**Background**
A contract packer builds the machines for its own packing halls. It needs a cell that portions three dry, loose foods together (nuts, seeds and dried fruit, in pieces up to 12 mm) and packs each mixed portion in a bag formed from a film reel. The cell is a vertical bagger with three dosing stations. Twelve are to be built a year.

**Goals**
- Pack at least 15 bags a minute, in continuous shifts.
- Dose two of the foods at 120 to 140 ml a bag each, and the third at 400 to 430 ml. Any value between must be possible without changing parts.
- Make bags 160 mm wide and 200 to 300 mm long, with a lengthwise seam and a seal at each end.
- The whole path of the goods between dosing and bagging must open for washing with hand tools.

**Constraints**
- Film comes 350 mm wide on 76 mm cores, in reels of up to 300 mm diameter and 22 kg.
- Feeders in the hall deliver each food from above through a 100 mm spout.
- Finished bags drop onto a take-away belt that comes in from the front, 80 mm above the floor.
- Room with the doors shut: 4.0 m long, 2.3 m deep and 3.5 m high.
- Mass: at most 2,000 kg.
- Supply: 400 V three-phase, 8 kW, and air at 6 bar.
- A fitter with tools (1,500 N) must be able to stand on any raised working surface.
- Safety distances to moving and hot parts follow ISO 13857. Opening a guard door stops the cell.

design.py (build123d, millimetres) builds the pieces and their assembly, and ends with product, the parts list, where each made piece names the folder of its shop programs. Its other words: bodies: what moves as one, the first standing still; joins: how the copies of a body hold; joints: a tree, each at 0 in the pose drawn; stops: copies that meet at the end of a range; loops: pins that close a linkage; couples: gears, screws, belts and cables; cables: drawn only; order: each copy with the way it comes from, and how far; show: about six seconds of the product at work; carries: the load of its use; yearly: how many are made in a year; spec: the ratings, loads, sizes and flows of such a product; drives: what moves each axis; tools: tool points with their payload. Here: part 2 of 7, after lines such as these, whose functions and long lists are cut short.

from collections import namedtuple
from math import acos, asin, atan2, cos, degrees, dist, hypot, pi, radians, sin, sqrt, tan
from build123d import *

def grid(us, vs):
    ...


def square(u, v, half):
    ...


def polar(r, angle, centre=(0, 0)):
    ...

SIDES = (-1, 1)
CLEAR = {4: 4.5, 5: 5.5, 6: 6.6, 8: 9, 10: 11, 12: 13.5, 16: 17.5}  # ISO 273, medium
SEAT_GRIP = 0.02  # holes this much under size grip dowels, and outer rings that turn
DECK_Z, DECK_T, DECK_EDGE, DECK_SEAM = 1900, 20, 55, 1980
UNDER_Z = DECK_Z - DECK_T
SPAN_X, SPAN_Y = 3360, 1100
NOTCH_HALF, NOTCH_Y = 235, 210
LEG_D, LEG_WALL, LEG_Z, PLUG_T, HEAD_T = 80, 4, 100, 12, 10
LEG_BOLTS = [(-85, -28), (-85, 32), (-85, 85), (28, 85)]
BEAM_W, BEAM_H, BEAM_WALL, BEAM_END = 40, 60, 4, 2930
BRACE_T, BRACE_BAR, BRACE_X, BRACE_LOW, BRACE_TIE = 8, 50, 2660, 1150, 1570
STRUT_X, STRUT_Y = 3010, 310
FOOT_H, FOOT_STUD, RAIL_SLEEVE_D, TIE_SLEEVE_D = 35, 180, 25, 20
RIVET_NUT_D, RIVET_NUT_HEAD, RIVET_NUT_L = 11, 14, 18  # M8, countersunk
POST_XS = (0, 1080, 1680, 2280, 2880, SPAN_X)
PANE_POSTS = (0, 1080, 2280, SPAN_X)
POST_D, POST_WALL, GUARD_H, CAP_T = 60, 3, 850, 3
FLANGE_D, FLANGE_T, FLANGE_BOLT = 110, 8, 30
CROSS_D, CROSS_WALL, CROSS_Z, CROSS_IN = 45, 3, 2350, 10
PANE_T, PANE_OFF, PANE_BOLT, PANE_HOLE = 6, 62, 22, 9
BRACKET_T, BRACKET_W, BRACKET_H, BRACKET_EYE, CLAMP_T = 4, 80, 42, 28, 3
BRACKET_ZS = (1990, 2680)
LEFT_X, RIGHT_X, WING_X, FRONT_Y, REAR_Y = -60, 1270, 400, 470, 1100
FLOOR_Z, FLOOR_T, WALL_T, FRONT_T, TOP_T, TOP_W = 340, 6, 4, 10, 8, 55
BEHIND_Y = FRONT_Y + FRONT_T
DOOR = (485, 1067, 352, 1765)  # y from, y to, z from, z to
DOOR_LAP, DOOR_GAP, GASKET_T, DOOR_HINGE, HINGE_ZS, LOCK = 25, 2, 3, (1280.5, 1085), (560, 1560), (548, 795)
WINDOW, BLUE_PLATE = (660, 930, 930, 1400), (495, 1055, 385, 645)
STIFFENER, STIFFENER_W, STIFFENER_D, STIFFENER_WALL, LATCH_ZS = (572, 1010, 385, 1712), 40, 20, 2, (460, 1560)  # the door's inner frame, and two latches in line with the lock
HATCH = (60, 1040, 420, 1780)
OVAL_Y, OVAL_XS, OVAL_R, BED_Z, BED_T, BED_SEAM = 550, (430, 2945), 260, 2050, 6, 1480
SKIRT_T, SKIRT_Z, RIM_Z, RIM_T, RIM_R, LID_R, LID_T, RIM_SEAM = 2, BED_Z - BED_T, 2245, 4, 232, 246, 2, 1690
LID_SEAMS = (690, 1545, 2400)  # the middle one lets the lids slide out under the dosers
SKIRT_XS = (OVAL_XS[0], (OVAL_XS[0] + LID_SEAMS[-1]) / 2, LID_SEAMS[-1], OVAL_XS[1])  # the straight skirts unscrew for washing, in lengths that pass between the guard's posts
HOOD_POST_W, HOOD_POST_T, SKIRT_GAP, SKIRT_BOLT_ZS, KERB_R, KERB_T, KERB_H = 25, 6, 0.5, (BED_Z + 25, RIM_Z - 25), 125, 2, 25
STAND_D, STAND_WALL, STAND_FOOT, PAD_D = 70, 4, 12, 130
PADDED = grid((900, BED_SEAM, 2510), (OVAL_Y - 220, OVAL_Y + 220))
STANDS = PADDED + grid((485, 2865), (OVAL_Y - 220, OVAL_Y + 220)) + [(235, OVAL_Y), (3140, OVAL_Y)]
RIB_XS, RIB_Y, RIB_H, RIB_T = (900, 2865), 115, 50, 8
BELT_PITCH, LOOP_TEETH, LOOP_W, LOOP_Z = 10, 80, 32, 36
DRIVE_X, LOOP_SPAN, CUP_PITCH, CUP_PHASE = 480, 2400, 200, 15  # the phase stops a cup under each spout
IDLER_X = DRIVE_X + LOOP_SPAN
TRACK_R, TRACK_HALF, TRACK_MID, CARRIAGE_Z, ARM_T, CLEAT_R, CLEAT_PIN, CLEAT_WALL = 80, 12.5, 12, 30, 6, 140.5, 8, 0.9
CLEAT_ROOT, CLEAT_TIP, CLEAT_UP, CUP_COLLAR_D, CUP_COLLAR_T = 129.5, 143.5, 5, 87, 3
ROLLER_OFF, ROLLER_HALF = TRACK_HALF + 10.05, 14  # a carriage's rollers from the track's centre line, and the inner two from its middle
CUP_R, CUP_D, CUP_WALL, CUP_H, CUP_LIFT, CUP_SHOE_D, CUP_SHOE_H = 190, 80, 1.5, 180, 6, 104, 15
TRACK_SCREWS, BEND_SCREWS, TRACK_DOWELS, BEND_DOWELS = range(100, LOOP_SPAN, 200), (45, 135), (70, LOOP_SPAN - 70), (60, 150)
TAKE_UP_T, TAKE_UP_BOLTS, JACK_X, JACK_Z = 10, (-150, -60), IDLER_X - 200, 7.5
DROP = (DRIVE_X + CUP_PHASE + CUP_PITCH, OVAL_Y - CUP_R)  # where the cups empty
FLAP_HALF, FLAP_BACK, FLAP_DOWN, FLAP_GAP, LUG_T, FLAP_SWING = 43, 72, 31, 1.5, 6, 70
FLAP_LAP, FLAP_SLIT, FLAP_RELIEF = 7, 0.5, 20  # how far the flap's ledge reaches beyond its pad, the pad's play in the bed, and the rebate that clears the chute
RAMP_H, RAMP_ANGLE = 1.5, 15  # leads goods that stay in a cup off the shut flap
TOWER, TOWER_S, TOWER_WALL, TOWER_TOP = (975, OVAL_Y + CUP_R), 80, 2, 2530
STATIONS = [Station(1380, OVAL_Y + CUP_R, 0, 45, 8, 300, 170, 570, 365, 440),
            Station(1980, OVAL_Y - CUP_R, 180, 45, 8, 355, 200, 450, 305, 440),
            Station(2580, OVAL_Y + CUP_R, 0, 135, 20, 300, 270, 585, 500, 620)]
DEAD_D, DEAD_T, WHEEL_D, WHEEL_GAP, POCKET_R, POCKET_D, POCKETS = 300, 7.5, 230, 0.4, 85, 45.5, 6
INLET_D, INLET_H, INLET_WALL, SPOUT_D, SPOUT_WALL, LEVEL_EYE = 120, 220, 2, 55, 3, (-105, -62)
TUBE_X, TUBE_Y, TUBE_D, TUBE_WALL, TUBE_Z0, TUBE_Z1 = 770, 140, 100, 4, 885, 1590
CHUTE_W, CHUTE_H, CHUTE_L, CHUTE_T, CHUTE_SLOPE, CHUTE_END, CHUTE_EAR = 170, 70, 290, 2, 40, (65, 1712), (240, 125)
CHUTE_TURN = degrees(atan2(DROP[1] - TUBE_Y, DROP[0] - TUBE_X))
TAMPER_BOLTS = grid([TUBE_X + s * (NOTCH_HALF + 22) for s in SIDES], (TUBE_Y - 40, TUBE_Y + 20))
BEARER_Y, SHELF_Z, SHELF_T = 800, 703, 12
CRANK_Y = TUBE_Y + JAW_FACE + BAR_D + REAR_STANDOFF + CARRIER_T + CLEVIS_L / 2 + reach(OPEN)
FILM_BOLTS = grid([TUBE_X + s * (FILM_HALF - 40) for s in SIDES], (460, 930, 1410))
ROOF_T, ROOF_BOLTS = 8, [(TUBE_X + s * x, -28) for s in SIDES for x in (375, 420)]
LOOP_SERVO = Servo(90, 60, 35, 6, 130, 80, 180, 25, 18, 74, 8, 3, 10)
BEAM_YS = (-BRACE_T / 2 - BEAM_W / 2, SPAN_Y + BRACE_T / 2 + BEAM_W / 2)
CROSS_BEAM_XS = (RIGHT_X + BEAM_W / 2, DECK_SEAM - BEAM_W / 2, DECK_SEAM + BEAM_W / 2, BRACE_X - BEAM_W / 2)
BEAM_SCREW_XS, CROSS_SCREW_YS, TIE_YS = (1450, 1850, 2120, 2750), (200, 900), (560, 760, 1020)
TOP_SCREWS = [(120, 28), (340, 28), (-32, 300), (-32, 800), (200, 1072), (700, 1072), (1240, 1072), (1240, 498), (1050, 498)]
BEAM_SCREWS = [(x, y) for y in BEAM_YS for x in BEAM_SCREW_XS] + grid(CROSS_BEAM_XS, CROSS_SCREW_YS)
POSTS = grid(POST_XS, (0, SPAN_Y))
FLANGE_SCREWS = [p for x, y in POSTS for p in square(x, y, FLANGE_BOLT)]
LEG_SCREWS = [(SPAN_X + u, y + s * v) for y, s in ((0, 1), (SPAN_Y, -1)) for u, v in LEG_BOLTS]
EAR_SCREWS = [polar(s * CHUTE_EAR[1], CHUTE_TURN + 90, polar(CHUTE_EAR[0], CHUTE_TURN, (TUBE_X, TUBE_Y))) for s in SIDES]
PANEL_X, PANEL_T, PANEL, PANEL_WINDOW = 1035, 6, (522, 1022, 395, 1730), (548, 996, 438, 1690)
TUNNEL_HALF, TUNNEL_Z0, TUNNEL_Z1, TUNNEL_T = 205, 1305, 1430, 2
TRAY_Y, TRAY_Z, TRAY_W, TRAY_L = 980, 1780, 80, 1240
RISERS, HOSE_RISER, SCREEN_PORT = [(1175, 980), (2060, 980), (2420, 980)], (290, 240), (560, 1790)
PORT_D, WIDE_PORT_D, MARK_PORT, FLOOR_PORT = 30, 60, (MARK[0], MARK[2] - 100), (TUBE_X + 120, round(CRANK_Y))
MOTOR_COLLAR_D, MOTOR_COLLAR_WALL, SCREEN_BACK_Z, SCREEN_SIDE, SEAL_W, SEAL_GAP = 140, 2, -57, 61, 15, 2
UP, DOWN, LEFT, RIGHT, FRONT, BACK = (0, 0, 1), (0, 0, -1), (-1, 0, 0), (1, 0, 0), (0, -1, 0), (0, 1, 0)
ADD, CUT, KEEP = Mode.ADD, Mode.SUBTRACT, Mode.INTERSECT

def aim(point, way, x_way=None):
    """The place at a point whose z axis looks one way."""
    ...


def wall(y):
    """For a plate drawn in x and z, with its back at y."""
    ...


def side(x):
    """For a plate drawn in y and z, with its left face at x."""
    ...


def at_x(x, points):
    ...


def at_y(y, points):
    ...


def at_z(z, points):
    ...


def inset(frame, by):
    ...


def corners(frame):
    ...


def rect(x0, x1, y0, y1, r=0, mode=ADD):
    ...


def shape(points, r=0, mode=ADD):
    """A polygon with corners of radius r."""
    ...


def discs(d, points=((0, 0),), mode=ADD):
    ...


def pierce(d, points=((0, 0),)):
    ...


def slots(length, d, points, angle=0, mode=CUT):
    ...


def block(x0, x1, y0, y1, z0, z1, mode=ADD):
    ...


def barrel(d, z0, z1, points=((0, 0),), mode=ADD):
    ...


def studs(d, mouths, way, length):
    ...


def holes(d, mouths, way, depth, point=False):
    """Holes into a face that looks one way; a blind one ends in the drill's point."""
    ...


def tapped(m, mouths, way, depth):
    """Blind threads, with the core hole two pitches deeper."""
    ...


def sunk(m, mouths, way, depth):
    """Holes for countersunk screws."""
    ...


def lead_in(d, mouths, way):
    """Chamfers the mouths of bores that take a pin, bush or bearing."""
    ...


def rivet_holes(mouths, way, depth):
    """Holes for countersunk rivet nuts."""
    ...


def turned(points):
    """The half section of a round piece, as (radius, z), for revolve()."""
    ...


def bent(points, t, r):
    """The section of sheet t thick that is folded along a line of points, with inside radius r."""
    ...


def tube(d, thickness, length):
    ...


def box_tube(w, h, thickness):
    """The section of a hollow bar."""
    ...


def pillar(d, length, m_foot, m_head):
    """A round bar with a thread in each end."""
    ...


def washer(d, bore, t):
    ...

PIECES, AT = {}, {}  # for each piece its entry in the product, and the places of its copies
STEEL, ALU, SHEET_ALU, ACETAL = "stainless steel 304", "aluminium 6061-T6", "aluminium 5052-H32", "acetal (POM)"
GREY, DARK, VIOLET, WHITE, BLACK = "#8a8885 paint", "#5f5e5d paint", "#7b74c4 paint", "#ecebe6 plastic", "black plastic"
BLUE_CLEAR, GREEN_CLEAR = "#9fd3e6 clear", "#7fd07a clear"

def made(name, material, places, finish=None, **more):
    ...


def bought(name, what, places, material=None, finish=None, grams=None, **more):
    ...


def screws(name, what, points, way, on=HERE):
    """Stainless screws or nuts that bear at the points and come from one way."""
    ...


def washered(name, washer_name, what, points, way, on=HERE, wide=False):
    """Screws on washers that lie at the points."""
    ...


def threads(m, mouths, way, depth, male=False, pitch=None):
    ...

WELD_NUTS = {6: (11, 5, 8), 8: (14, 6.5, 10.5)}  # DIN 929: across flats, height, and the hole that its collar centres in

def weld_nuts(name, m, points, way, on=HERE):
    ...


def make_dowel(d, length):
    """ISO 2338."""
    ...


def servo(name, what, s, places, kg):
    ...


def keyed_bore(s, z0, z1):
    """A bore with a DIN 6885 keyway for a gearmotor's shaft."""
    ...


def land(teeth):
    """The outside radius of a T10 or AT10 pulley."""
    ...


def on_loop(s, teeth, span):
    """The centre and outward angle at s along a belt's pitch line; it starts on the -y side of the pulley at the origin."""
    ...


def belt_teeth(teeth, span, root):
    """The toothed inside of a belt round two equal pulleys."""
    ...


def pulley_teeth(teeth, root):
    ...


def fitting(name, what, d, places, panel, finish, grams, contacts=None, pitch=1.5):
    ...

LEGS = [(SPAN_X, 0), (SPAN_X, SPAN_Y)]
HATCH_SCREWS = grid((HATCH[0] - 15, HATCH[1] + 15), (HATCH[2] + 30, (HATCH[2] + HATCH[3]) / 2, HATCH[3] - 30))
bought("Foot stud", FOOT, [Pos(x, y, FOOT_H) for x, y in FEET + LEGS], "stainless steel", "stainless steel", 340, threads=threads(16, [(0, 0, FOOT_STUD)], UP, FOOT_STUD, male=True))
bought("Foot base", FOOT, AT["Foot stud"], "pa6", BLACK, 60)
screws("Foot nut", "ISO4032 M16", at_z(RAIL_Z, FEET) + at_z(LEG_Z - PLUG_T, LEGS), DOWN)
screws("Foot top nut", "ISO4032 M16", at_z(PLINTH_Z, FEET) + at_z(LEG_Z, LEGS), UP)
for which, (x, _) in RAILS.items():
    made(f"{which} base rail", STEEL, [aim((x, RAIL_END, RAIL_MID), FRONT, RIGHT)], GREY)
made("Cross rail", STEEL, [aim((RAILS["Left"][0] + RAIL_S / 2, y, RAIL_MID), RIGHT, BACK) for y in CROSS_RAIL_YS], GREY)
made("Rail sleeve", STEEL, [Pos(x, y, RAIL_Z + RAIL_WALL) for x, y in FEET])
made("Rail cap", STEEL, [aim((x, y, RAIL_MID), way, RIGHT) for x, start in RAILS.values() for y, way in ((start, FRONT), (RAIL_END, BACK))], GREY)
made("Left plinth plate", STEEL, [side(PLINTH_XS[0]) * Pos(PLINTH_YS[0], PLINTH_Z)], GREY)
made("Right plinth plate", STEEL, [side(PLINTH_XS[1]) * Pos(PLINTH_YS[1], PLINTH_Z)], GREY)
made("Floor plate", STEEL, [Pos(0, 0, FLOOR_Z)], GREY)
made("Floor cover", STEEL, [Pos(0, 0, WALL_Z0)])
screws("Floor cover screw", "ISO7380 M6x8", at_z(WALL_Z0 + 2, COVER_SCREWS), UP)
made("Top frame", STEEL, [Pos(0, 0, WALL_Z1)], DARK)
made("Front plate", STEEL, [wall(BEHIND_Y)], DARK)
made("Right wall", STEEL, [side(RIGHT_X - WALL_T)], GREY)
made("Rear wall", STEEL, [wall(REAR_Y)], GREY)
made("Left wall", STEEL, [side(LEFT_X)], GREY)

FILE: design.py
made("Wing front", STEEL, [wall(WALL_T)], DARK)
made("Wing side", STEEL, [side(WING_X - WALL_T)], GREY)
made("Bearer plate", STEEL, [wall(BEARER_Y + FRONT_T)])
made("Crank shelf", STEEL, [Pos(TUBE_X, CRANK_Y, SHELF_Z)])
made("Cabinet wall", STEEL, [side(PANEL_X - FLOOR_T)])
made("Film tunnel", STEEL, [Pos(TUBE_X, BEHIND_Y, TUNNEL_Z0 - TUNNEL_T)])
made("Tunnel roof", STEEL, [Pos(TUBE_X, BEHIND_Y, TUNNEL_Z1)])


def make_service_panel():
    with BuildPart() as p:
        with BuildSketch():
            rect(*inset(HATCH, -30), 10)
            pierce(CLEAR[6], HATCH_SCREWS)
        extrude(amount=2)
    return p.part


made("Service panel", STEEL, [side(LEFT_X - 2)], GREY)
screws("Service panel screw", "ISO7380 M6x12", at_x(LEFT_X - 2, HATCH_SCREWS), LEFT)
weld_nuts("Service panel nut", 6, at_x(LEFT_X + WALL_T, HATCH_SCREWS), RIGHT)
weld_nuts("Film side nut", 8, at_y(REAR_Y - WALL_T, FILM_BOLTS), FRONT)

# Cabinet door
DOOR_X = RIGHT_X + DOOR_GAP
WINDOW_SCREWS, BLUE_SCREWS = corners(inset(WINDOW, -14)), corners(inset(BLUE_PLATE, 30))
LATCHES = grid(LOCK[:1], LATCH_ZS)


def make_cabinet_door():
    with BuildPart() as p:
        with BuildSketch():
            rect(*DOOR, 6)
            rect(*WINDOW, 8, CUT)
            pierce(4, WINDOW_SCREWS + BLUE_SCREWS)
            pierce(22.3, [LOCK, *LATCHES])
        extrude(amount=WALL_T)
    return p.part


def make_door_upright():
    """Two of these and two cross bars are stitch-welded inside the door, and keep it flat on its gasket."""
    with BuildPart() as p:
        extrude(box_tube(STIFFENER_D, STIFFENER_W, STIFFENER_WALL), STIFFENER[3] - STIFFENER[2])
    return p.part


def make_door_cross_bar():
    with BuildPart() as p:
        extrude(box_tube(STIFFENER_D, STIFFENER_W, STIFFENER_WALL), STIFFENER[1] - STIFFENER[0] - 2 * STIFFENER_W)
        holes(5, [(-STIFFENER_D / 2, 0, 50)], LEFT, STIFFENER_WALL)  # vent
    return p.part


def make_door_window():
    with BuildPart() as p:
        with BuildSketch():
            rect(*inset(WINDOW, -28), 8)
            pierce(6, WINDOW_SCREWS)
        extrude(amount=PANE_T)
    return p.part


def make_door_gasket():
    """As it comes; the wall squeezes it by a third."""
    with BuildPart() as p:
        with BuildSketch():
            rect(*inset(DOOR, 3), 6)
            rect(*inset(DOOR, 18), 3, CUT)
        extrude(amount=-GASKET_T)
    return p.part


def make_blue_plate():
    with BuildPart() as p:
        with BuildSketch():
            rect(*BLUE_PLATE, 6)
            pierce(5, BLUE_SCREWS)
            pierce(30, LATCHES[:1])
        extrude(amount=2)
    return p.part


def make_hinge_half(upper):
    """A weld-on hinge 16 x 100 about its pin; the lower half's rib looks to the wall, the upper half's to the door's edge."""
    with BuildPart() as p:
        if upper:
            barrel(16, 0.1, 50)
            block(DOOR_X - DOOR_HINGE[0], -2, DOOR[1] - DOOR_HINGE[1], -2, 0.1, 50)
            holes(8.1, [(0, 0, 0)], DOWN, 26)
        else:
            barrel(16, -50, 0)
            block(RIGHT_X - DOOR_HINGE[0], 0, -3, 3, -50, 0)
            barrel(8, 0, 25)
    return p.part


def make_lock_housing():
    with BuildPart() as p:
        barrel(28, 0, 4)
        barrel(22, -14, 0)
        barrel(12.1, -14, 4, mode=CUT)
    return p.part


def make_lock_wing():
    with BuildPart() as p:
        barrel(26, 4.1, 14)
        with BuildSketch(Plane.XY.offset(14)):
            SlotOverall(70, 12)
        extrude(amount=18)
        barrel(12, -14.1, 4.1)
        block(-4, 4, -1, 1, 14, 32, CUT)  # keyhole
        holes(6, [(0, 0, -14.1)], DOWN, 12)
    return p.part


def make_latch_insert():
    """For the cabinet key, double bit 5."""
    with BuildPart() as p:
        barrel(12, -14.1, 4.1)
        barrel(18, 4.1, 6)
        barrel(5, 6, 11)
        block(-1, 1, -5, 5, 6, 10)
        holes(6, [(0, 0, -14.1)], DOWN, 12)
    return p.part


def make_lock_tongue():
    """Cranked, to bear behind the wall; its ramped edges draw the door onto the gasket."""
    face = -WALL_T * 2 - DOOR_GAP - 0.1
    with BuildPart() as p:
        with BuildSketch(Plane.XY.offset(-17.1)):
            rect(-32, 10, -10, 10, 3)
            pierce(6.2)
        extrude(amount=3)
        block(-32, -28, -10, 10, -15, face - 2)
        with BuildSketch(Plane.YZ.offset(-46)):
            shape([(-10, face - 3), (10, face - 3), (10, face - 2), (3, face), (-3, face), (-10, face - 2)])
        extrude(amount=18)
    return p.part


made("Cabinet door", STEEL, [side(DOOR_X)], GREY)
STIFFENER_X, STIFFENER_MID = DOOR_X - STIFFENER_D / 2, inset(STIFFENER, STIFFENER_W / 2)
made("Door upright", STEEL, [Pos(STIFFENER_X, y, STIFFENER[2]) for y in STIFFENER_MID[:2]], GREY)
made("Door cross bar", STEEL, [aim((STIFFENER_X, STIFFENER[0] + STIFFENER_W, z), BACK, RIGHT) for z in STIFFENER_MID[2:]], GREY)
bought("Door gasket", f"self-adhesive closed-cell EPDM foam strip 15 x {GASKET_T}", [side(DOOR_X)], "foam", "black rubber", 30)
made("Door window", "PET", [side(DOOR_X - PANE_T)], "#55524f plastic")
made("Blue plate", SHEET_ALU, [side(DOOR_X + WALL_T)], "#2f62a0 paint")
washered("Window screw", "Window washer", "ISO7380 M4x12", at_x(DOOR_X - PANE_T, WINDOW_SCREWS), LEFT, wide=True)
screws("Blue plate screw", "ISO7380 M4x6", at_x(DOOR_X + WALL_T + 2, BLUE_SCREWS), RIGHT)
for name in ("Hinge pin half", "Hinge socket half"):
    bought(name, "weld-on hinge 16 x 100, stainless, lift-off", [Pos(*DOOR_HINGE, z) for z in HINGE_ZS], STEEL, "stainless steel", 75)
LOCK_AT, *LATCHES_AT = (side(DOOR_X + WALL_T) * Pos(*q) for q in (LOCK, *LATCHES))
fitting("Lock housing", "quarter-turn lock 22 with key-locking wing knob", 22, [LOCK_AT], WALL_T, BLACK, 45)
bought("Lock wing", PIECES["Lock housing"]["bought"], [LOCK_AT], "pa6", BLACK, 35, threads=threads(6, [(0, 0, -14.1)], DOWN, 12))
fitting("Latch housing", "quarter-turn latch 22 with double-bit insert", 22, LATCHES_AT, WALL_T, "#8a8885 plastic", 45)
bought("Latch insert", PIECES["Latch housing"]["bought"], LATCHES_AT, "stainless steel", "stainless steel", 18, threads=threads(6, [(0, 0, -14.1)], DOWN, 12))
bought("Lock tongue", "cranked tongue 46 for a quarter-turn lock", [LOCK_AT, *LATCHES_AT], "steel", "zinc steel", 30)
screws("Tongue screw", "ISO4762 M6x12", [(0, 0, -17.1)], DOWN, AT["Lock tongue"])


# ---------------------------------------------------------------- Leg frame and deck

HEAD_Z = UNDER_Z - HEAD_T
BEAM_MID = UNDER_Z - BEAM_H / 2


def make_leg():
    return tube(LEG_D, LEG_WALL, HEAD_Z - LEG_Z)


def make_leg_plug():
    with BuildPart() as p:
        with BuildSketch():
            discs(LEG_D - 2)
            pierce(CLEAR[16])
        extrude(amount=PLUG_T)
    return p.part


def make_leg_head():
    with BuildPart() as p:
        with BuildSketch():
            rect(-110, 50, -50, 110, 15)
            pierce(CLEAR[12], LEG_BOLTS)
            pierce(20)  # vent
        extrude(amount=HEAD_T)
    return p.part


def make_side_brace():
    """A knee with a strut and a tie, drawn from the leg's face and the head plate's underside."""
    run, drop = SPAN_X - LEG_D / 2 - BRACE_X, HEAD_Z - BRACE_LOW
    strut, tie, half, top = STRUT_X - SPAN_X + LEG_D / 2, BRACE_TIE - HEAD_Z, BRACE_BAR / 2, -35
    lift = BRACE_BAR * hypot(run, drop) / run
    knee = lambda x: -drop * (1 + x / run) + lift  # the knee's upper edge
    meets = lambda z: -run * (1 + (z - lift) / drop)
    with BuildPart() as p:
        with BuildSketch():
            shape([(0, 0), (-run, 0), (0, -drop)])
            shape([(meets(top), top), (strut - half, top), (strut - half, knee(strut - half))], 8, CUT)
            rect(strut + half, -20, tie + half, top, 8, CUT)
            shape([(meets(tie - half), tie - half), (-20, tie - half), (-20, knee(-20))], 8, CUT)
        extrude(amount=BRACE_T)
    return p.part


def make_end_truss():
    half, drop, tie, strut = SPAN_Y / 2 - LEG_D / 2, BRACE_LOW - HEAD_Z, BRACE_TIE - HEAD_Z, SPAN_Y / 2 - STRUT_Y
    with BuildPart() as p:
        with BuildSketch():
            shape([(-half, 0), (-half, drop), (-strut + 40, tie - 85), (strut - 40, tie - 85), (half, drop), (half, 0)])
            rect(BRACE_BAR - strut, strut - BRACE_BAR, tie + 25, -35, 15, CUT)
            for s in SIDES:
                shape([(s * (half - 20), -35), (s * (strut + BRACE_BAR), -35), (s * (strut + BRACE_BAR), tie + 25), (s * (half - 20), tie + 25)], 15, CUT)
                shape([(s * (half - 20), tie - 30), (s * (strut + BRACE_BAR), tie - 30), (s * (strut + BRACE_BAR), tie - 110), (s * (half - 20), drop + 95)], 12, CUT)
        extrude(amount=BRACE_T)
    return p.part


def make_long_beam():
    with BuildPart() as p:
        extrude(box_tube(BEAM_W, BEAM_H, BEAM_WALL), BEAM_END - RIGHT_X)
        rivet_holes([(0, BEAM_H / 2, x - RIGHT_X) for x in BEAM_SCREW_XS], BACK, BEAM_WALL)
    return p.part


def make_cross_beam(tied):
    """The first is bolted to the housing, through sleeves that are welded in from outside."""
    start = SPAN_Y + BRACE_T / 2
    with BuildPart() as p:
        extrude(box_tube(BEAM_W, BEAM_H, BEAM_WALL), SPAN_Y + BRACE_T)
        rivet_holes([(0, BEAM_H / 2, start - y) for y in CROSS_SCREW_YS], BACK, BEAM_WALL)
        holes(4, [(0, -BEAM_H / 2, start - TRAY_Y - TRAY_W / 2 - 18)], FRONT, BEAM_WALL)
        if tied:
            for d, depth in ((CLEAR[10], BEAM_W), (TIE_SLEEVE_D + 0.25, BEAM_WALL)):
                holes(d, [(BEAM_W / 2, 0, start - y) for y in TIE_YS], RIGHT, depth)
    return p.part


def make_tie_sleeve():
    return tube(TIE_SLEEVE_D, BEAM_WALL, BEAM_W - BEAM_WALL)


def make_deck_plate(left):
    x0, x1 = (-DECK_EDGE, DECK_SEAM - 0.5) if left else (DECK_SEAM + 0.5, SPAN_X + DECK_EDGE)
    mine = lambda points: [q for q in points if x0 < q[0] < x1]
    with BuildPart() as p:
        with BuildSketch():
            rect(x0, x1, -DECK_EDGE, SPAN_Y + DECK_EDGE, 5)
            if left:
                rect(TUBE_X - NOTCH_HALF, TUBE_X + NOTCH_HALF, -2 * DECK_EDGE, NOTCH_Y, 10, CUT)
                with Locations(Pos(TUBE_X, TUBE_Y) * Rot(0, 0, CHUTE_TURN)):
                    rect(0, 305, -CHUTE_W / 2 - 4, CHUTE_W / 2 + 4, 10, CUT)
                pierce(MOTOR_COLLAR_D + 0.3, [(DRIVE_X, OVAL_Y)])
            pierce(8, mine(FLANGE_SCREWS + ROOF_BOLTS + TAMPER_BOLTS + EAR_SCREWS))
            pierce(12, mine(LEG_SCREWS))
            pierce(CLEAR[12], mine(STANDS))
            pierce(WIDE_PORT_D, mine([*RISERS, HOSE_RISER]))
        extrude(amount=DECK_T)
        sunk(8, at_z(DECK_T, mine(TOP_SCREWS + BEAM_SCREWS)), UP, DECK_T)
    return p.part


def make_motor_collar():
    """Bedded in sealant in the deck, it stands up round the conveyor's gearmotor to just under the bed."""
    return tube(MOTOR_COLLAR_D, MOTOR_COLLAR_WALL, BED_Z - BED_T - 4 - UNDER_Z)


def make_cable_tray():
    """A channel with one flange, under the cross beams."""
    high, half = UNDER_Z - BEAM_H - TRAY_Z - 1, TRAY_W / 2
    with BuildPart() as p:
        extrude(Plane.YZ * bent([(-half, high - 8), (-half, 1), (half, 1), (half, high), (half + 32, high)], 2, 2), TRAY_L, RIGHT)
        holes(5, [(x - RIGHT_X - 5, half + 18, high + 1) for x in CROSS_BEAM_XS[:3]], UP, 2)
    return p.part


made("Leg", STEEL, [Pos(x, y, LEG_Z) for x, y in LEGS], DARK)
made("Leg plug", STEEL, [Pos(x, y, LEG_Z - PLUG_T) for x, y in LEGS], DARK)
made("Leg head", STEEL, [Pos(SPAN_X, 0, HEAD_Z), Pos(SPAN_X, SPAN_Y, UNDER_Z) * Rot(180, 0, 0)], DARK)
made("Side brace", STEEL, [wall(y + BRACE_T / 2) * Pos(SPAN_X - LEG_D / 2, HEAD_Z) for _, y in LEGS], DARK)
made("End truss", STEEL, [side(SPAN_X - BRACE_T / 2) * Pos(SPAN_Y / 2, HEAD_Z)], GREY)
made("Long beam", STEEL, [aim((RIGHT_X, y, BEAM_MID), RIGHT, BACK) for y in BEAM_YS], DARK)
for name, xs in (("Tie beam", CROSS_BEAM_XS[:1]), ("Cross beam", CROSS_BEAM_XS[1:])):
    made(name, STEEL, [aim((x, SPAN_Y + BRACE_T / 2, BEAM_MID), FRONT, RIGHT) for x in xs], DARK)
made("Left deck plate", SHEET_ALU, [Pos(0, 0, UNDER_Z)])
made("Right deck plate", SHEET_ALU, [Pos(0, 0, UNDER_Z)])
made("Motor collar", STEEL, [Pos(DRIVE_X, OVAL_Y, UNDER_Z)])
made("Cable tray", STEEL, [Pos(RIGHT_X + 5, TRAY_Y, TRAY_Z)])
made("Tie sleeve", STEEL, [aim((RIGHT_X + BEAM_WALL, y, BEAM_MID), RIGHT) for y in TIE_YS])
screws("Tie bolt", "ISO4762 M10x60", at_x(RIGHT_X + BEAM_W, grid(TIE_YS, [BEAM_MID])), RIGHT)
screws("Tie nut", "ISO4032 M10", at_x(RIGHT_X - WALL_T, grid(TIE_YS, [BEAM_MID])), LEFT)
screws("Deck screw", "ISO10642 M8x30", at_z(DECK_Z, TOP_SCREWS), UP)
bought("Rivet nut", "blind rivet nut M8, countersunk head, sheet 3-5.5, stainless", [Pos(x, y, UNDER_Z) for x, y in BEAM_SCREWS], STEEL, "stainless steel", 7, threads=threads(8, [(0, 0, -RIVET_NUT_L)], DOWN, 8))
screws("Beam screw", "ISO10642 M8x40", at_z(DECK_Z, BEAM_SCREWS), UP)
screws("Leg screw", "ISO4762 M12x30", at_z(HEAD_Z, LEG_SCREWS), DOWN)
screws("Tray screw", "ISO7380 M4x8", at_z(UNDER_Z - BEAM_H - 2, grid(CROSS_BEAM_XS[:3], [TRAY_Y + TRAY_W / 2 + 18])), DOWN)


# ---------------------------------------------------------------- Upper guard: six welded portals, seven panes and a panel

POST_Z = DECK_Z + FLANGE_T
BRACKET_BOLTS = grid((-PANE_BOLT, PANE_BOLT), [BRACKET_EYE])


def make_post():
    with BuildPart() as p:
        barrel(POST_D, 0, GUARD_H - FLANGE_T - CAP_T)
        barrel(POST_D - 2 * POST_WALL, 0, GUARD_H, mode=CUT)
        holes(CROSS_D + 0.25, [(0, POST_D / 2, CROSS_Z - POST_Z)], BACK, POST_D / 2 - CROSS_IN)
    return p.part


def make_post_flange():
    with BuildPart() as p:
        with BuildSketch():
            discs(FLANGE_D)
            pierce(30)
            pierce(CLEAR[8], square(0, 0, FLANGE_BOLT))
        extrude(amount=FLANGE_T)
    return p.part


def make_post_cap():
    with BuildPart() as p:
        barrel(POST_D - 1, 0, CAP_T)
    return p.part


def make_cross_tube():
    return tube(CROSS_D, CROSS_WALL, SPAN_Y - 2 * CROSS_IN)


def make_pane_bracket():
    """An angle that hugs the post at the origin and holds the panes at +x."""
    face, half = PANE_OFF - BRACKET_T / 2, BRACKET_W / 2
    with BuildPart() as p:
        extrude(Plane.XZ * bent([(20, BRACKET_T / 2), (face, BRACKET_T / 2), (face, BRACKET_H)], BRACKET_T, 8), half, both=True)
        with BuildSketch():
            shape([(20, -16), (25, -20), (48, -half), (PANE_OFF, -half), (PANE_OFF, half), (48, half), (25, 20), (20, 16)])
            pierce(POST_D)
        extrude(amount=BRACKET_H, mode=KEEP)
        holes(WELD_NUTS[6][2], at_x(PANE_OFF, BRACKET_BOLTS), RIGHT, BRACKET_T)
    return p.part


def make_pane_clamp():
    with BuildPart() as p:
        with BuildSketch():
            SlotCenterToCenter(2 * PANE_BOLT, 32)
            pierce(CLEAR[6], grid((-PANE_BOLT, PANE_BOLT), [0]))
        extrude(amount=CLAMP_T)
    return p.part


def make_pane(start, end, posts):
    """A pane between two places along its row of posts; its wide holes leave it room to grow."""
    with BuildPart() as p:
        with BuildSketch():
            rect(start, end, 0, GUARD_H, 8)
            pierce(PANE_HOLE, grid([u for x in posts for u in (x - PANE_BOLT, x + PANE_BOLT) if start < u < end], [z + BRACKET_EYE - DECK_Z for z in BRACKET_ZS]))
        extrude(amount=PANE_T)
    return p.part


def make_corner_pane():
    return make_pane(1 - PANE_OFF, PANE_POSTS[1] - 2, PANE_POSTS[:2])


def make_middle_pane():
    return make_pane(2, PANE_POSTS[2] - PANE_POSTS[1] - 2, (0, PANE_POSTS[2] - PANE_POSTS[1]))


def make_end_pane():
    return make_pane(-PANE_OFF - PANE_T, SPAN_Y + PANE_OFF + PANE_T, (0, SPAN_Y))


BRACKETS = [(x, y, 90 if y else -90) for x, y in grid(PANE_POSTS, (0, SPAN_Y))] + [(x, y, 0 if x else 180) for x, y in grid((0, SPAN_X), (0, SPAN_Y))]
made("Post", STEEL, [Pos(x, y, POST_Z) * Rot(0, 0, 180 if y else 0) for x, y in POSTS], GREY)
made("Post flange", STEEL, [Pos(x, y, DECK_Z) for x, y in POSTS])
made("Post cap", STEEL, [Pos(x, y, DECK_Z + GUARD_H - CAP_T) for x, y in POSTS])
made("Cross tube", STEEL, [aim((x, CROSS_IN, CROSS_Z), BACK) for x in POST_XS])
made("Pane bracket", STEEL, [Pos(x, y, z) * Rot(0, 0, turn) for x, y, turn in BRACKETS for z in BRACKET_ZS])
made("Pane clamp", STEEL, [place * side(PANE_OFF + PANE_T) * Pos(0, BRACKET_EYE) for place in AT["Pane bracket"]])
made("Corner pane", "PC", [wall(-PANE_OFF) * Pos(0, DECK_Z), *(aim((SPAN_X, y, DECK_Z), BACK, LEFT) for y in (-PANE_OFF - PANE_T, SPAN_Y + PANE_OFF))], BLUE_CLEAR)
made("Middle pane", "PC", [wall(y) * Pos(PANE_POSTS[1], DECK_Z) for y in (-PANE_OFF, SPAN_Y + PANE_OFF + PANE_T)], BLUE_CLEAR)
made("End pane", "PC", [side(x) * Pos(0, DECK_Z) for x in (-PANE_OFF - PANE_T, SPAN_X + PANE_OFF)], BLUE_CLEAR)
made("Rear panel", SHEET_ALU, [wall(SPAN_Y + PANE_OFF + PANE_T) * Pos(0, DECK_Z)], "#757371 paint")
screws("Post screw", "ISO4762 M8x25", at_z(POST_Z, FLANGE_SCREWS), UP)
weld_nuts("Pane nut", 6, at_x(PANE_OFF - BRACKET_T, BRACKET_BOLTS), LEFT, AT["Pane bracket"])
screws("Pane screw", "ISO7380 M6x20", at_z(CLAMP_T, grid((-PANE_BOLT, PANE_BOLT), [0])), UP, AT["Pane clamp"])


# ---------------------------------------------------------------- Oval conveyor
# Bottomless cups on a toothed belt sweep their portions over a polished bed, clockwise from above, to a flap over the bagger.

BED = Pos(DRIVE_X, OVAL_Y, BED_Z)
BED_UNDER = BED_Z - BED_T
STAND_Z = DECK_Z + STAND_FOOT


def on_tracks(xs, angles):
    return [(DRIVE_X + x, OVAL_Y + s * TRACK_R) for s in SIDES for x in xs] + [polar(TRACK_R, turn + a, (x, OVAL_Y)) for x, turn in ((DRIVE_X, 90), (IDLER_X, -90)) for a in angles]


def carrier(s):
    """The carriage that the belt holds at s, with y outward; on a bend it stands on a chord of the track."""
    lap, rest = divmod(s, LOOP_SPAN + LOOP_TEETH * BELT_PITCH / 2)
    teeth, chord = 2 * pi * TRACK_R / BELT_PITCH, TRACK_R * acos(1 - BEND_SHIFT / TRACK_R)
    middle = lap * (LOOP_SPAN + pi * TRACK_R) + min(rest, LOOP_SPAN) + max(rest - LOOP_SPAN, 0) * teeth / LOOP_TEETH
    a, b = (Vector(polar(TRACK_R, angle, centre)) for centre, angle in (on_loop(middle + k * chord, teeth, LOOP_SPAN) for k in SIDES))
    return Pos((a + b) / 2) * Rot(0, 0, degrees(atan2(a.Y - b.Y, a.X - b.X))) * Pos(0, -TRACK_R)


# The outer rollers stand so much further apart than the inner ones that all four bear on the bends as on the straights.
INNER_R, OUTER_R = TRACK_R - ROLLER_OFF, TRACK_R + ROLLER_OFF
BEND_SHIFT = INNER_R - sqrt(INNER_R**2 - ROLLER_HALF**2)
CARRIAGE_ROLLERS = grid((-ROLLER_HALF, ROLLER_HALF), [INNER_R]) + [(s * sqrt(OUTER_R**2 - (OUTER_R - BEND_SHIFT) ** 2), OUTER_R) for s in SIDES]
TRACK_HOLES, TRACK_PINS = on_tracks(TRACK_SCREWS, BEND_SCREWS), on_tracks(TRACK_DOWELS, BEND_DOWELS)
TAKE_UP_SCREWS = [(IDLER_X + u, OVAL_Y) for u in TAKE_UP_BOLTS]
PILLARS = grid(LID_SEAMS, [OVAL_Y])
CUP_STEPS = [carrier(CUP_PHASE + k * CUP_PITCH) for k in range((2 * LOOP_SPAN + LOOP_TEETH * BELT_PITCH) // CUP_PITCH)]
CARRIERS = [BED * step for step in CUP_STEPS]
CARRIAGE_BOLTS = grid((-18, 18), [TRACK_R])
ACTUATOR_BOLTS, ACTUATOR_L, ACTUATOR_PORTS = square(0, 0, 14), 54, [(-28, 0), (28, 0)]
FLAP_HUB, FLAP_HEEL, FLAP_CROSS, FLAP_PIN_SEAT, KEEPER = 14, 19, 20, 9.97, (11, 0)
FLAP_SHAFT_D, FLAP_CROSS_M = 16, 6  # the actuator's shaft, and the screw across it that turns the flap
FLAP_SIDE = FLAP_HALF + FLAP_LAP
LUG_IN, LUG_OUT = FLAP_SIDE + FLAP_GAP, FLAP_SIDE + FLAP_GAP + LUG_T
FLAP_AXIS = Pos(DROP[0], DROP[1] + FLAP_BACK, BED_Z - FLAP_DOWN)
SPOUTS = [polar(POCKET_R, s.turn, (s.x, s.y)) for s in STATIONS]
LID_SPANS = list(zip((0, *LID_SEAMS), (*LID_SEAMS, SPAN_X)))
LID_SCREWS = grid((OVAL_XS[0] + 20, *(x + s * 50 for x in LID_SEAMS for s in SIDES), OVAL_XS[1] - 20), [OVAL_Y + s * (RIM_R + LID_R) / 2 for s in SIDES])
OPENING = (DROP[0] - FLAP_HALF - FLAP_SLIT, DROP[0] + FLAP_HALF + FLAP_SLIT, DROP[1] - FLAP_HALF - 2, DROP[1] + FLAP_BACK + FLAP_SLIT)


def oval(r, mode=ADD):
    slots(OVAL_XS[1] - OVAL_XS[0], 2 * r, [(sum(OVAL_XS) / 2, OVAL_Y)], mode=mode)

def make_bed(left):
    """The two halves are welded together over a pair of stands, and the seam is ground flush."""
    x0, x1 = (0, BED_SEAM) if left else (BED_SEAM, SPAN_X)
    mine = lambda points: [q for q in points if x0 < q[0] < x1]
    with BuildPart() as p:
        with BuildSketch():
            oval(OVAL_R - SKIRT_T - 1)
            rect(x0, x1, 0, SPAN_Y, mode=KEEP)
            pierce(5, mine(TRACK_HOLES))
            pierce(4 - SEAT_GRIP, mine(TRACK_PINS))
            pierce(6, mine(TAKE_UP_SCREWS))
            pierce(CLEAR[8], mine(PILLARS))
            if left:
                pierce(LOOP_SERVO.pilot + 0.3, [(DRIVE_X, OVAL_Y)])
                rect(*OPENING, mode=CUT)
        extrude(amount=BED_T)
        if left:
            sunk(LOOP_SERVO.m, at_z(BED_T, square(DRIVE_X, OVAL_Y, LOOP_SERVO.bolt)), UP, BED_T)
            with BuildSketch(Plane.XZ.offset(-OPENING[3])):
                shape([(OPENING[0], BED_T - RAMP_H), (OPENING[0], BED_T), (OPENING[0] - RAMP_H / tan(radians(RAMP_ANGLE)), BED_T)])
            extrude(amount=OPENING[3] - OPENING[2], mode=CUT)
    return p.part


def make_bed_rib():
    with BuildPart() as p:
        with BuildSketch():
            shape([(RIB_XS[0], 0), (RIB_XS[0], -10), (RIB_XS[0] + 100, -RIB_H), (RIB_XS[1] - 100, -RIB_H), (RIB_XS[1], -10), (RIB_XS[1], 0)])
        extrude(amount=RIB_T)
    return p.part


def make_kerb():
    """Two of these ring the track, and keep goods and wash water off it and its rollers."""
    out = KERB_R + KERB_T / 2
    with BuildPart() as p:
        with BuildSketch():
            slots(LOOP_SPAN, 2 * out, [(LOOP_SPAN / 2, 0)], mode=ADD)
            slots(LOOP_SPAN, 2 * (out - KERB_T), [(LOOP_SPAN / 2, 0)])
            shape([(0, 0), (LOOP_SPAN, 0), (LOOP_SPAN, 2 * out), (-2 * out, 2 * out), (-2 * out, -2 * out), (0, -2 * out)], mode=CUT)
        extrude(amount=KERB_H)
    return p.part


def make_stand():
    return tube(STAND_D, STAND_WALL, BED_UNDER - STAND_Z)


def make_stand_foot(d):
    with BuildPart() as p:
        with BuildSketch():
            discs(d)
            pierce(12)
        extrude(amount=STAND_FOOT)
    return p.part


def make_jack_block():
    with BuildPart() as p:
        with BuildSketch():
            rect(-20, 20, 0, 20)
            pierce(8, [(0, JACK_Z)])
        extrude(amount=10)
    return p.part


def make_flap_lug(driven):
    """Hangs under the bed, about the flap's axis."""
    with BuildPart() as p:
        with BuildSketch():
            rect(-30, 30, -30, FLAP_DOWN - BED_T)
            pierce(FLAP_SHAFT_D + 2 if driven else 12)
            pierce(5, ACTUATOR_BOLTS) if driven else pierce(5, [KEEPER])
        extrude(amount=LUG_T)
        if not driven:
            lead_in(12, [(0, 0, LUG_T)], UP)
    return p.part


made("Left bed", STEEL, [Pos(0, 0, BED_UNDER)])
made("Right bed", STEEL, [Pos(0, 0, BED_UNDER)])
made("Bed rib", STEEL, [wall(OVAL_Y + s * RIB_Y + RIB_T / 2) * Pos(0, BED_UNDER) for s in SIDES])
made("Kerb", STEEL, [BED, BED * Pos(LOOP_SPAN, 0) * Rot(0, 0, 180)])
made("Stand", STEEL, [Pos(x, y, STAND_Z) for x, y in STANDS], VIOLET)
made("Stand pad", STEEL, [Pos(x, y, DECK_Z) for x, y in PADDED], VIOLET)
made("Stand foot", STEEL, [Pos(x, y, DECK_Z) for x, y in STANDS[len(PADDED):]], VIOLET)
made("Jack block", STEEL, [side(JACK_X) * Pos(OVAL_Y, BED_Z)])
made("Drive lug", STEEL, [FLAP_AXIS * side(LUG_IN)])
made("Pivot lug", STEEL, [FLAP_AXIS * side(-LUG_OUT)])
screws("Stand screw", "ISO4762 M12x35", at_z(UNDER_Z, STANDS), DOWN)


def track_section():
    """A V-edged track, 25 wide, about its centre line."""
    half = [(7, 0), (7, TRACK_MID - 3), (TRACK_HALF - 3, TRACK_MID - 3), (TRACK_HALF, TRACK_MID), (TRACK_HALF - 3, TRACK_MID + 3)]
    return turned([(TRACK_R + u, z) for u, z in half] + [(TRACK_R - u, z) for u, z in half[::-1]])


def make_track(straight):
    """Located by two dowels: one in a round hole, the other in a slot that points at it."""
    points, pins = (grid([TRACK_R], xs) if straight else [polar(TRACK_R, a) for a in angles] for xs, angles in ((TRACK_SCREWS, BEND_SCREWS), (TRACK_DOWELS, BEND_DOWELS)))
    with BuildPart() as p:
        extrude(track_section(), LOOP_SPAN, BACK) if straight else revolve(track_section(), Axis.Z, 180)
        holes(6.2, at_z(TRACK_MID + 3, points), UP, TRACK_MID + 3)
        holes(10, at_z(TRACK_MID + 3, points), UP, 5)
        with BuildSketch():
            (x0, y0), (x1, y1) = pins
            discs(4 + SEAT_GRIP, pins[:1])
            slots(3, 4 + SEAT_GRIP, pins[1:], degrees(atan2(y1 - y0, x1 - x0)), ADD)
        extrude(amount=TRACK_MID + 3, mode=CUT)
    return p.part


def make_carriage():
    """A plate on four sealed V-rollers, y outward from the track's centre."""
    roller = [(0, 6), (12.5, 6), (12.5, TRACK_MID - 2.5), (10, TRACK_MID), (12.5, TRACK_MID + 2.5), (12.5, 18), (6, 18), (6, 20), (0, 20)]
    with BuildPart() as p:
        block(-30, 30, TRACK_R - 36, TRACK_R + 36, 20, CARRIAGE_Z)
        for u, v in CARRIAGE_ROLLERS:
            revolve(Pos(u, v) * turned(roller), Axis((u, v, 0), UP))
        holes(5, at_z(CARRIAGE_Z, CARRIAGE_BOLTS), UP, 10)
    return p.part


def make_cup_arm():
    with BuildPart() as p:
        with BuildSketch():
            rect(-30, 30, TRACK_R - 20, CUP_R, 5)
            discs(CUP_D + 16, [(0, CUP_R)])
            pierce(CUP_D + 0.3, [(0, CUP_R)])
            pierce(6, [(0, CLEAT_R)])
        extrude(amount=ARM_T)
        sunk(5, at_z(ARM_T, CARRIAGE_BOLTS), UP, ARM_T)
    return p.part


def make_cup():
    return tube(CUP_D, CUP_WALL, CUP_H)


def make_cup_collar():
    """Lies on the arm; with a lid off, the cup lifts out for washing and its shoe slides out sideways."""
    return washer(CUP_COLLAR_D, CUP_D + 0.3, CUP_COLLAR_T)


def make_cup_shoe():
    """Floats on the cup's foot and slides on the bed, so that no metal touches it and no gap opens."""
    return washer(CUP_SHOE_D, CUP_D + 0.5, CUP_SHOE_H)


def make_cup_belt():
    """AT10, with a welded fork for each carrier; the forks are deeper than the take-up's whole travel, so the pins never bottom."""
    off_centre = lambda q: hypot(q.X - min(max(q.X, 0), LOOP_SPAN), q.Y)
    forks = [step * Pos(0, CLEAT_R - off_centre((step * Pos(0, CLEAT_R)).position)) for step in CUP_STEPS]  # on a bend the carriage stands further in
    with BuildPart() as p:
        with BuildSketch():
            slots(LOOP_SPAN, 2 * land(LOOP_TEETH) + 4, [(LOOP_SPAN / 2, 0)], mode=ADD)
            shape(belt_teeth(LOOP_TEETH, LOOP_SPAN, 7), mode=CUT)
        extrude(amount=LOOP_W)
        with BuildSketch(Plane.XY.offset(CLEAT_UP)):
            with Locations(*forks):
                rect(-9, 9, land(LOOP_TEETH) + 0.5, CLEAT_TIP)
                slots(20, CLEAT_PIN + 0.1, [(0, CLEAT_ROOT + (20 + CLEAT_PIN + 0.1) / 2)], 90)
        extrude(amount=LOOP_W - CLEAT_UP)
    return p.part


def make_cleat_pin():
    return tube(CLEAT_PIN, CLEAT_WALL, LOOP_W + 1)


def make_loop_pulley(driven):
    """About the bed's top; the idler has seats for two 6205 bearings."""
    low, top = LOOP_SERVO.shoulder - BED_T, LOOP_Z + LOOP_W + 1
    with BuildPart() as p:
        extrude(Plane.XY.offset(LOOP_Z + 1) * pulley_teeth(LOOP_TEETH, 7), LOOP_W)
        barrel(68, low if driven else 20, top)
        barrel(55, 0, top, [polar(75, 60 * k) for k in range(6)], CUT)
        if driven:
            keyed_bore(LOOP_SERVO, 0, top)
        else:
            barrel(46, 0, top, mode=CUT)
            for z in IDLER_BEARING_ZS:
                barrel(52 - SEAT_GRIP, z, z + 15, mode=CUT)
            lead_in(52, [(0, 0, IDLER_BEARING_ZS[0])], DOWN)
            lead_in(52, [(0, 0, top)], UP)
    return p.part


def make_take_up():
    with BuildPart() as p:
        with BuildSketch():
            rect(TAKE_UP_BOLTS[0] - 25, 25, -25, 25, 6)
            slots(6, 7.5, grid(TAKE_UP_BOLTS, [0]))
        extrude(amount=TAKE_UP_T)
        sunk(10, [(0, 0, 0)], DOWN, TAKE_UP_T)
    return p.part


def make_idler_axle(d, collar, shoulder, length, m_foot, m_head):
    """A stub axle whose collar touches only the bearing's inner ring."""
    with BuildPart() as p:
        revolve(turned([(0, 0), (collar / 2 - 0.5, 0), (collar / 2, 0.5), (collar / 2, shoulder), (d / 2, shoulder), (d / 2, length - 1), (d / 2 - 0.5, length), (0, length)]), Axis.Z)
        tapped(m_foot, [(0, 0, 0)], DOWN, 2 * m_foot - 1)
        tapped(m_head, [(0, 0, length)], UP, 2 * m_head)
    return p.part


IDLER_BEARING_ZS = (20, LOOP_Z + LOOP_W + 1 - 15)
LOOP_TOP = LOOP_Z + LOOP_W + 1
IDLER = BED * Pos(LOOP_SPAN, 0)
bought("Straight track", f"V-track 25, straight {LOOP_SPAN}, hardened stainless", [BED * Pos(0, y) * Rot(0, 0, -90) for y in (0, 2 * TRACK_R)], "stainless steel", "stainless steel", 4900)
bought("Curved track", "V-track 25, half ring 160, hardened stainless", [BED * Rot(0, 0, 90), IDLER * Rot(0, 0, -90)], "stainless steel", "stainless steel", 510)
screws("Track screw", "ISO4762 M5x16", at_z(BED_Z + TRACK_MID - 2, TRACK_HOLES), UP)
bought("Track dowel", "ISO2338 4x16", [Pos(x, y, BED_UNDER) for x, y in TRACK_PINS], finish="stainless steel")
bought("Carriage", "V-track carriage 25 for straights and rings of 160, four sealed rollers", CARRIERS, "aluminium", "aluminium", 270, threads=threads(5, at_z(CARRIAGE_Z, CARRIAGE_BOLTS), UP, 10))
made("Cup arm", STEEL, [c * Pos(0, 0, CARRIAGE_Z) for c in CARRIERS])
made("Cup", STEEL, [c * Pos(0, CUP_R, CUP_LIFT) for c in CARRIERS])
made("Cup collar", STEEL, [c * Pos(0, CUP_R, CARRIAGE_Z + ARM_T) for c in CARRIERS])
made("Cup shoe", ACETAL, [c * Pos(0, CUP_R) for c in CARRIERS])
screws("Cup arm screw, thread lock", "ISO10642 M5x16", at_z(CARRIAGE_Z + ARM_T, CARRIAGE_BOLTS), UP, CARRIERS)
made("Cleat pin", STEEL, [c * Pos(0, CLEAT_R, LOOP_Z) for c in CARRIERS])
screws("Cleat screw, thread lock", "ISO4762 M6x40", [(0, 0, LOOP_W + 1)], UP, AT["Cleat pin"])
bought("Cup belt", f"timing belt AT10, {LOOP_W} wide, {len(CARRIERS) * CUP_PITCH} long, steel cords, {len(CARRIERS)} cleats", [BED * Pos(0, 0, LOOP_Z)], "TPU", WHITE, 1300, flexible=True)
servo("Conveyor", "servo gearmotor 1 kW 3000 rpm 400 V, planetary 20:1, 60 N m, absolute encoder", LOOP_SERVO, [BED * Pos(0, 0, -BED_T) * Rot(0, 0, 90)], 8)
screws("Conveyor motor screw", "ISO10642 M6x16", at_z(BED_Z, square(DRIVE_X, OVAL_Y, LOOP_SERVO.bolt)), UP)
bought("Drive pulley", "timing pulley AT10, 80 teeth, bore 25, keyway", [BED * Rot(0, 0, 90)], "aluminium", "aluminium", 3200)
bought("Idler pulley", "timing pulley AT10, 80 teeth, bored 52 for two bearings", [IDLER], "aluminium", "aluminium", 3000)
made("Take-up slide", STEEL, [IDLER])
made("Conveyor axle", STEEL, [IDLER * Pos(0, 0, TAKE_UP_T)])
screws("Conveyor axle screw", "ISO10642 M10x25", [(0, 0, 0)], DOWN, [IDLER])
washered("Take-up screw", "Take-up washer", "ISO4762 M6x20", at_z(BED_Z + TAKE_UP_T, TAKE_UP_SCREWS), UP, wide=True)
screws("Jack screw", "ISO4762 M8x40", [(IDLER_X + TAKE_UP_BOLTS[0] - 25 - 40, OVAL_Y, BED_Z + JACK_Z)], LEFT)
for ring in ("inner", "outer"):
    bought(f"Conveyor bearing {ring} ring", "BEARING 6205", [IDLER * Pos(0, 0, z) for z in IDLER_BEARING_ZS])
made("Conveyor spacer", STEEL, [IDLER * Pos(0, 0, IDLER_BEARING_ZS[0] + 15)])
made("Conveyor end washer", STEEL, [place * Pos(0, 0, LOOP_TOP) for place in (BED, IDLER)])
screws("Conveyor end screw, thread lock", "ISO4762 M10x20", [(0, 0, LOOP_TOP + 4)], UP, [BED, IDLER])


def make_conveyor_axle():
    return make_idler_axle(25, 32, IDLER_BEARING_ZS[0] - TAKE_UP_T, LOOP_TOP - TAKE_UP_T - 1, 10, LOOP_SERVO.end)


def make_conveyor_spacer():
    return washer(32, 25.2, IDLER_BEARING_ZS[1] - IDLER_BEARING_ZS[0] - 15)


def make_conveyor_end_washer():
    return washer(32, CLEAR[LOOP_SERVO.end], 4)


def make_flap():
    """About its axis along x. Its ledge shuts against the bed's underside and laps the slit; the pad then lies 0.2 under the bed's top, and reaches back past the kerb."""
    front, ledge = -FLAP_BACK - FLAP_HALF, FLAP_DOWN - BED_T
    with BuildPart() as p:
        block(-FLAP_SIDE, FLAP_SIDE, front - FLAP_LAP, FLAP_HUB, -FLAP_HUB, ledge)
        block(-FLAP_HALF, FLAP_HALF, front, 0, ledge, FLAP_DOWN - 0.2)
        block(-FLAP_SIDE, FLAP_SIDE, 0, FLAP_HUB, FLAP_HEEL, ledge, CUT)
        block(-FLAP_SIDE, FLAP_SIDE, front - FLAP_LAP, front - FLAP_LAP + FLAP_RELIEF, -FLAP_HUB, FLAP_RELIEF - FLAP_HUB, CUT)
        holes(FLAP_SHAFT_D, [(FLAP_SIDE, 0, 0)], RIGHT, 32)
        holes(FLAP_PIN_SEAT, [(-FLAP_SIDE, 0, 0)], LEFT, 24)
        holes(FLAP_CROSS_M + 0.1, [(LUG_OUT - FLAP_CROSS, 0, -FLAP_HUB)], DOWN, 2 * FLAP_HUB, point=True)
    return p.part


def make_flap_pin():
    """ISO 8735, 10 m6: a screw in its end draws it out through the lug."""
    with BuildPart() as p:
        add(make_dowel(10.01, 26))
        tapped(6, [(0, 0, 26)], UP, 10)
    return p.part


def make_flap_actuator():
    """Its face lies on z = 0, its ports look back."""
    with BuildPart() as p:
        with BuildSketch():
            rect(-45, 45, -26, 22, 4)
        extrude(amount=-ACTUATOR_L)
        studs(12, at_z(-ACTUATOR_L, ACTUATOR_PORTS), DOWN, 12)
        holes(CLEAR[5], at_z(0, ACTUATOR_BOLTS), UP, ACTUATOR_L)
        holes(FLAP_SHAFT_D + 0.1, [(0, 0, 0)], UP, 40)
    return p.part


def make_flap_shaft():
    with BuildPart() as p:
        barrel(FLAP_SHAFT_D - 0.01, -39.9, 33)
        holes(FLAP_CROSS_M, [(0, FLAP_SHAFT_D / 2, FLAP_CROSS)], BACK, FLAP_SHAFT_D)  # drilled with the flap, and tapped
    return p.part


ACTUATOR_AT = FLAP_AXIS * aim((LUG_OUT, 0, 0), LEFT, FRONT)
ACTUATOR = f"air rotary actuator, rack and pinion, 3.5 N m, {FLAP_SHAFT_D} mm shaft, 90 degrees with adjustable end stops and shock absorbers for 0.25 J, two flow controls, two reed switches"  # set to push 3 degrees past the flap's seat
made("Flap", ACETAL, [FLAP_AXIS])
bought("Flap actuator", ACTUATOR, [ACTUATOR_AT], "aluminium", "aluminium", 620)
bought("Flap shaft", ACTUATOR, [ACTUATOR_AT], "stainless steel", "stainless steel", 110, threads=threads(FLAP_CROSS_M, [(0, FLAP_SHAFT_D / 2, FLAP_CROSS)], BACK, FLAP_SHAFT_D))
screws("Actuator screw, thread lock", "ISO4762 M5x60", at_z(-ACTUATOR_L, ACTUATOR_BOLTS), DOWN, [ACTUATOR_AT])
washered("Flap cross screw, thread lock", "Flap washer", "ISO4762 M6x30", [(LUG_OUT - FLAP_CROSS, 0, -FLAP_HUB)], DOWN, [FLAP_AXIS], wide=True)
bought("Flap bush", "flanged plain bush 10 x 12 x 7, flange 18, plastic", [FLAP_AXIS * aim((-LUG_IN, 0, 0), RIGHT)], "acetal", BLACK, 1)
bought("Flap pin", "pull-out dowel ISO 8735, 10 x 26, inside thread M6, stainless", [FLAP_AXIS * aim((20 - FLAP_SIDE, 0, 0), LEFT)], "stainless steel", "stainless steel", 13)
washered("Keeper screw, thread lock", "Keeper washer", "ISO7380 M5x8", [(-LUG_OUT, *KEEPER)], LEFT, [FLAP_AXIS], wide=True)  # keeps the pin out of the goods


def make_skirt_end():
    with BuildPart() as p:
        revolve(turned([(OVAL_R - SKIRT_T, 0), (OVAL_R, 0), (OVAL_R, RIM_Z - SKIRT_Z), (OVAL_R - SKIRT_T, RIM_Z - SKIRT_Z)]), Axis.Z, 180)
    return p.part


def make_skirt_side(x0, x1):
    """Screwed to two posts; between them the rim rests on its edge."""
    with BuildPart() as p:
        with BuildSketch():
            rect(SKIRT_GAP, x1 - x0 - SKIRT_GAP, SKIRT_Z, RIM_Z, 2)
            pierce(CLEAR[6], grid((HOOD_POST_W / 2, x1 - x0 - HOOD_POST_W / 2), SKIRT_BOLT_ZS))
        extrude(amount=SKIRT_T)
    return p.part


def make_hood_post():
    """Welded under the rim at each end of a straight skirt; it stands on the bed's edge."""
    with BuildPart() as p:
        with BuildSketch():
            rect(-HOOD_POST_W / 2, HOOD_POST_W / 2, BED_Z, RIM_Z)
            pierce(6, grid([0], SKIRT_BOLT_ZS))
        extrude(amount=HOOD_POST_T)
    return p.part


def make_hood_rim(left):
    """Half of the ring that carries the lids, with a strap under each of their seams."""
    x0, x1 = (0, RIM_SEAM) if left else (RIM_SEAM, SPAN_X)
    mine = lambda points: [q for q in points if x0 < q[0] < x1]
    with BuildPart() as p:
        with BuildSketch():
            oval(OVAL_R)
            oval(RIM_R, CUT)
            for x, _ in PILLARS:
                rect(x - 20, x + 20, OVAL_Y - RIM_R, OVAL_Y + RIM_R)
            rect(x0, x1, 0, SPAN_Y, mode=KEEP)
            pierce(4, mine(LID_SCREWS))
        extrude(amount=RIM_T)
        holes(CLEAR[8], at_z(RIM_T, mine(PILLARS)), UP, RIM_T)
    return p.part


def make_lid(k):
    x0, x1 = LID_SPANS[k]
    mine = lambda points: [q for q in points if x0 <= q[0] <= x1]
    with BuildPart() as p:
        with BuildSketch():
            oval(LID_R)
            rect(x0 + 1, x1 - 1, 0, SPAN_Y, mode=KEEP)
            pierce(5, mine(LID_SCREWS))
            pierce(SPOUT_D + 5, mine([*SPOUTS, TOWER]))
            pierce(16, mine(PILLARS))
        extrude(amount=LID_T)
    return p.part


def make_hood_pillar():
    return pillar(20, RIM_Z - BED_Z, 8, 8)


LID_Z = RIM_Z + RIM_T


def make_sensor_tower():
    with BuildPart() as p:
        extrude(box_tube(TOWER_S, TOWER_S, TOWER_WALL), TOWER_TOP - LID_Z - LID_T)
    return p.part


def make_tower_cap():
    with BuildPart() as p:
        with BuildSketch():
            RectangleRounded(TOWER_S + 20, TOWER_S + 20, 10)
            pierce(18)
        extrude(amount=4)
    return p.part


SKIRT_BACKS = (OVAL_Y - OVAL_R + SKIRT_T, OVAL_Y + OVAL_R)
HOOD_POST_XS = [x for x0, x1 in zip(SKIRT_XS, SKIRT_XS[1:]) for x in (x0 + HOOD_POST_W / 2, x1 - HOOD_POST_W / 2)]
made("Skirt end", STEEL, [Pos(x, OVAL_Y, SKIRT_Z) * Rot(0, 0, turn) for x, turn in zip(OVAL_XS, (90, -90))], VIOLET)
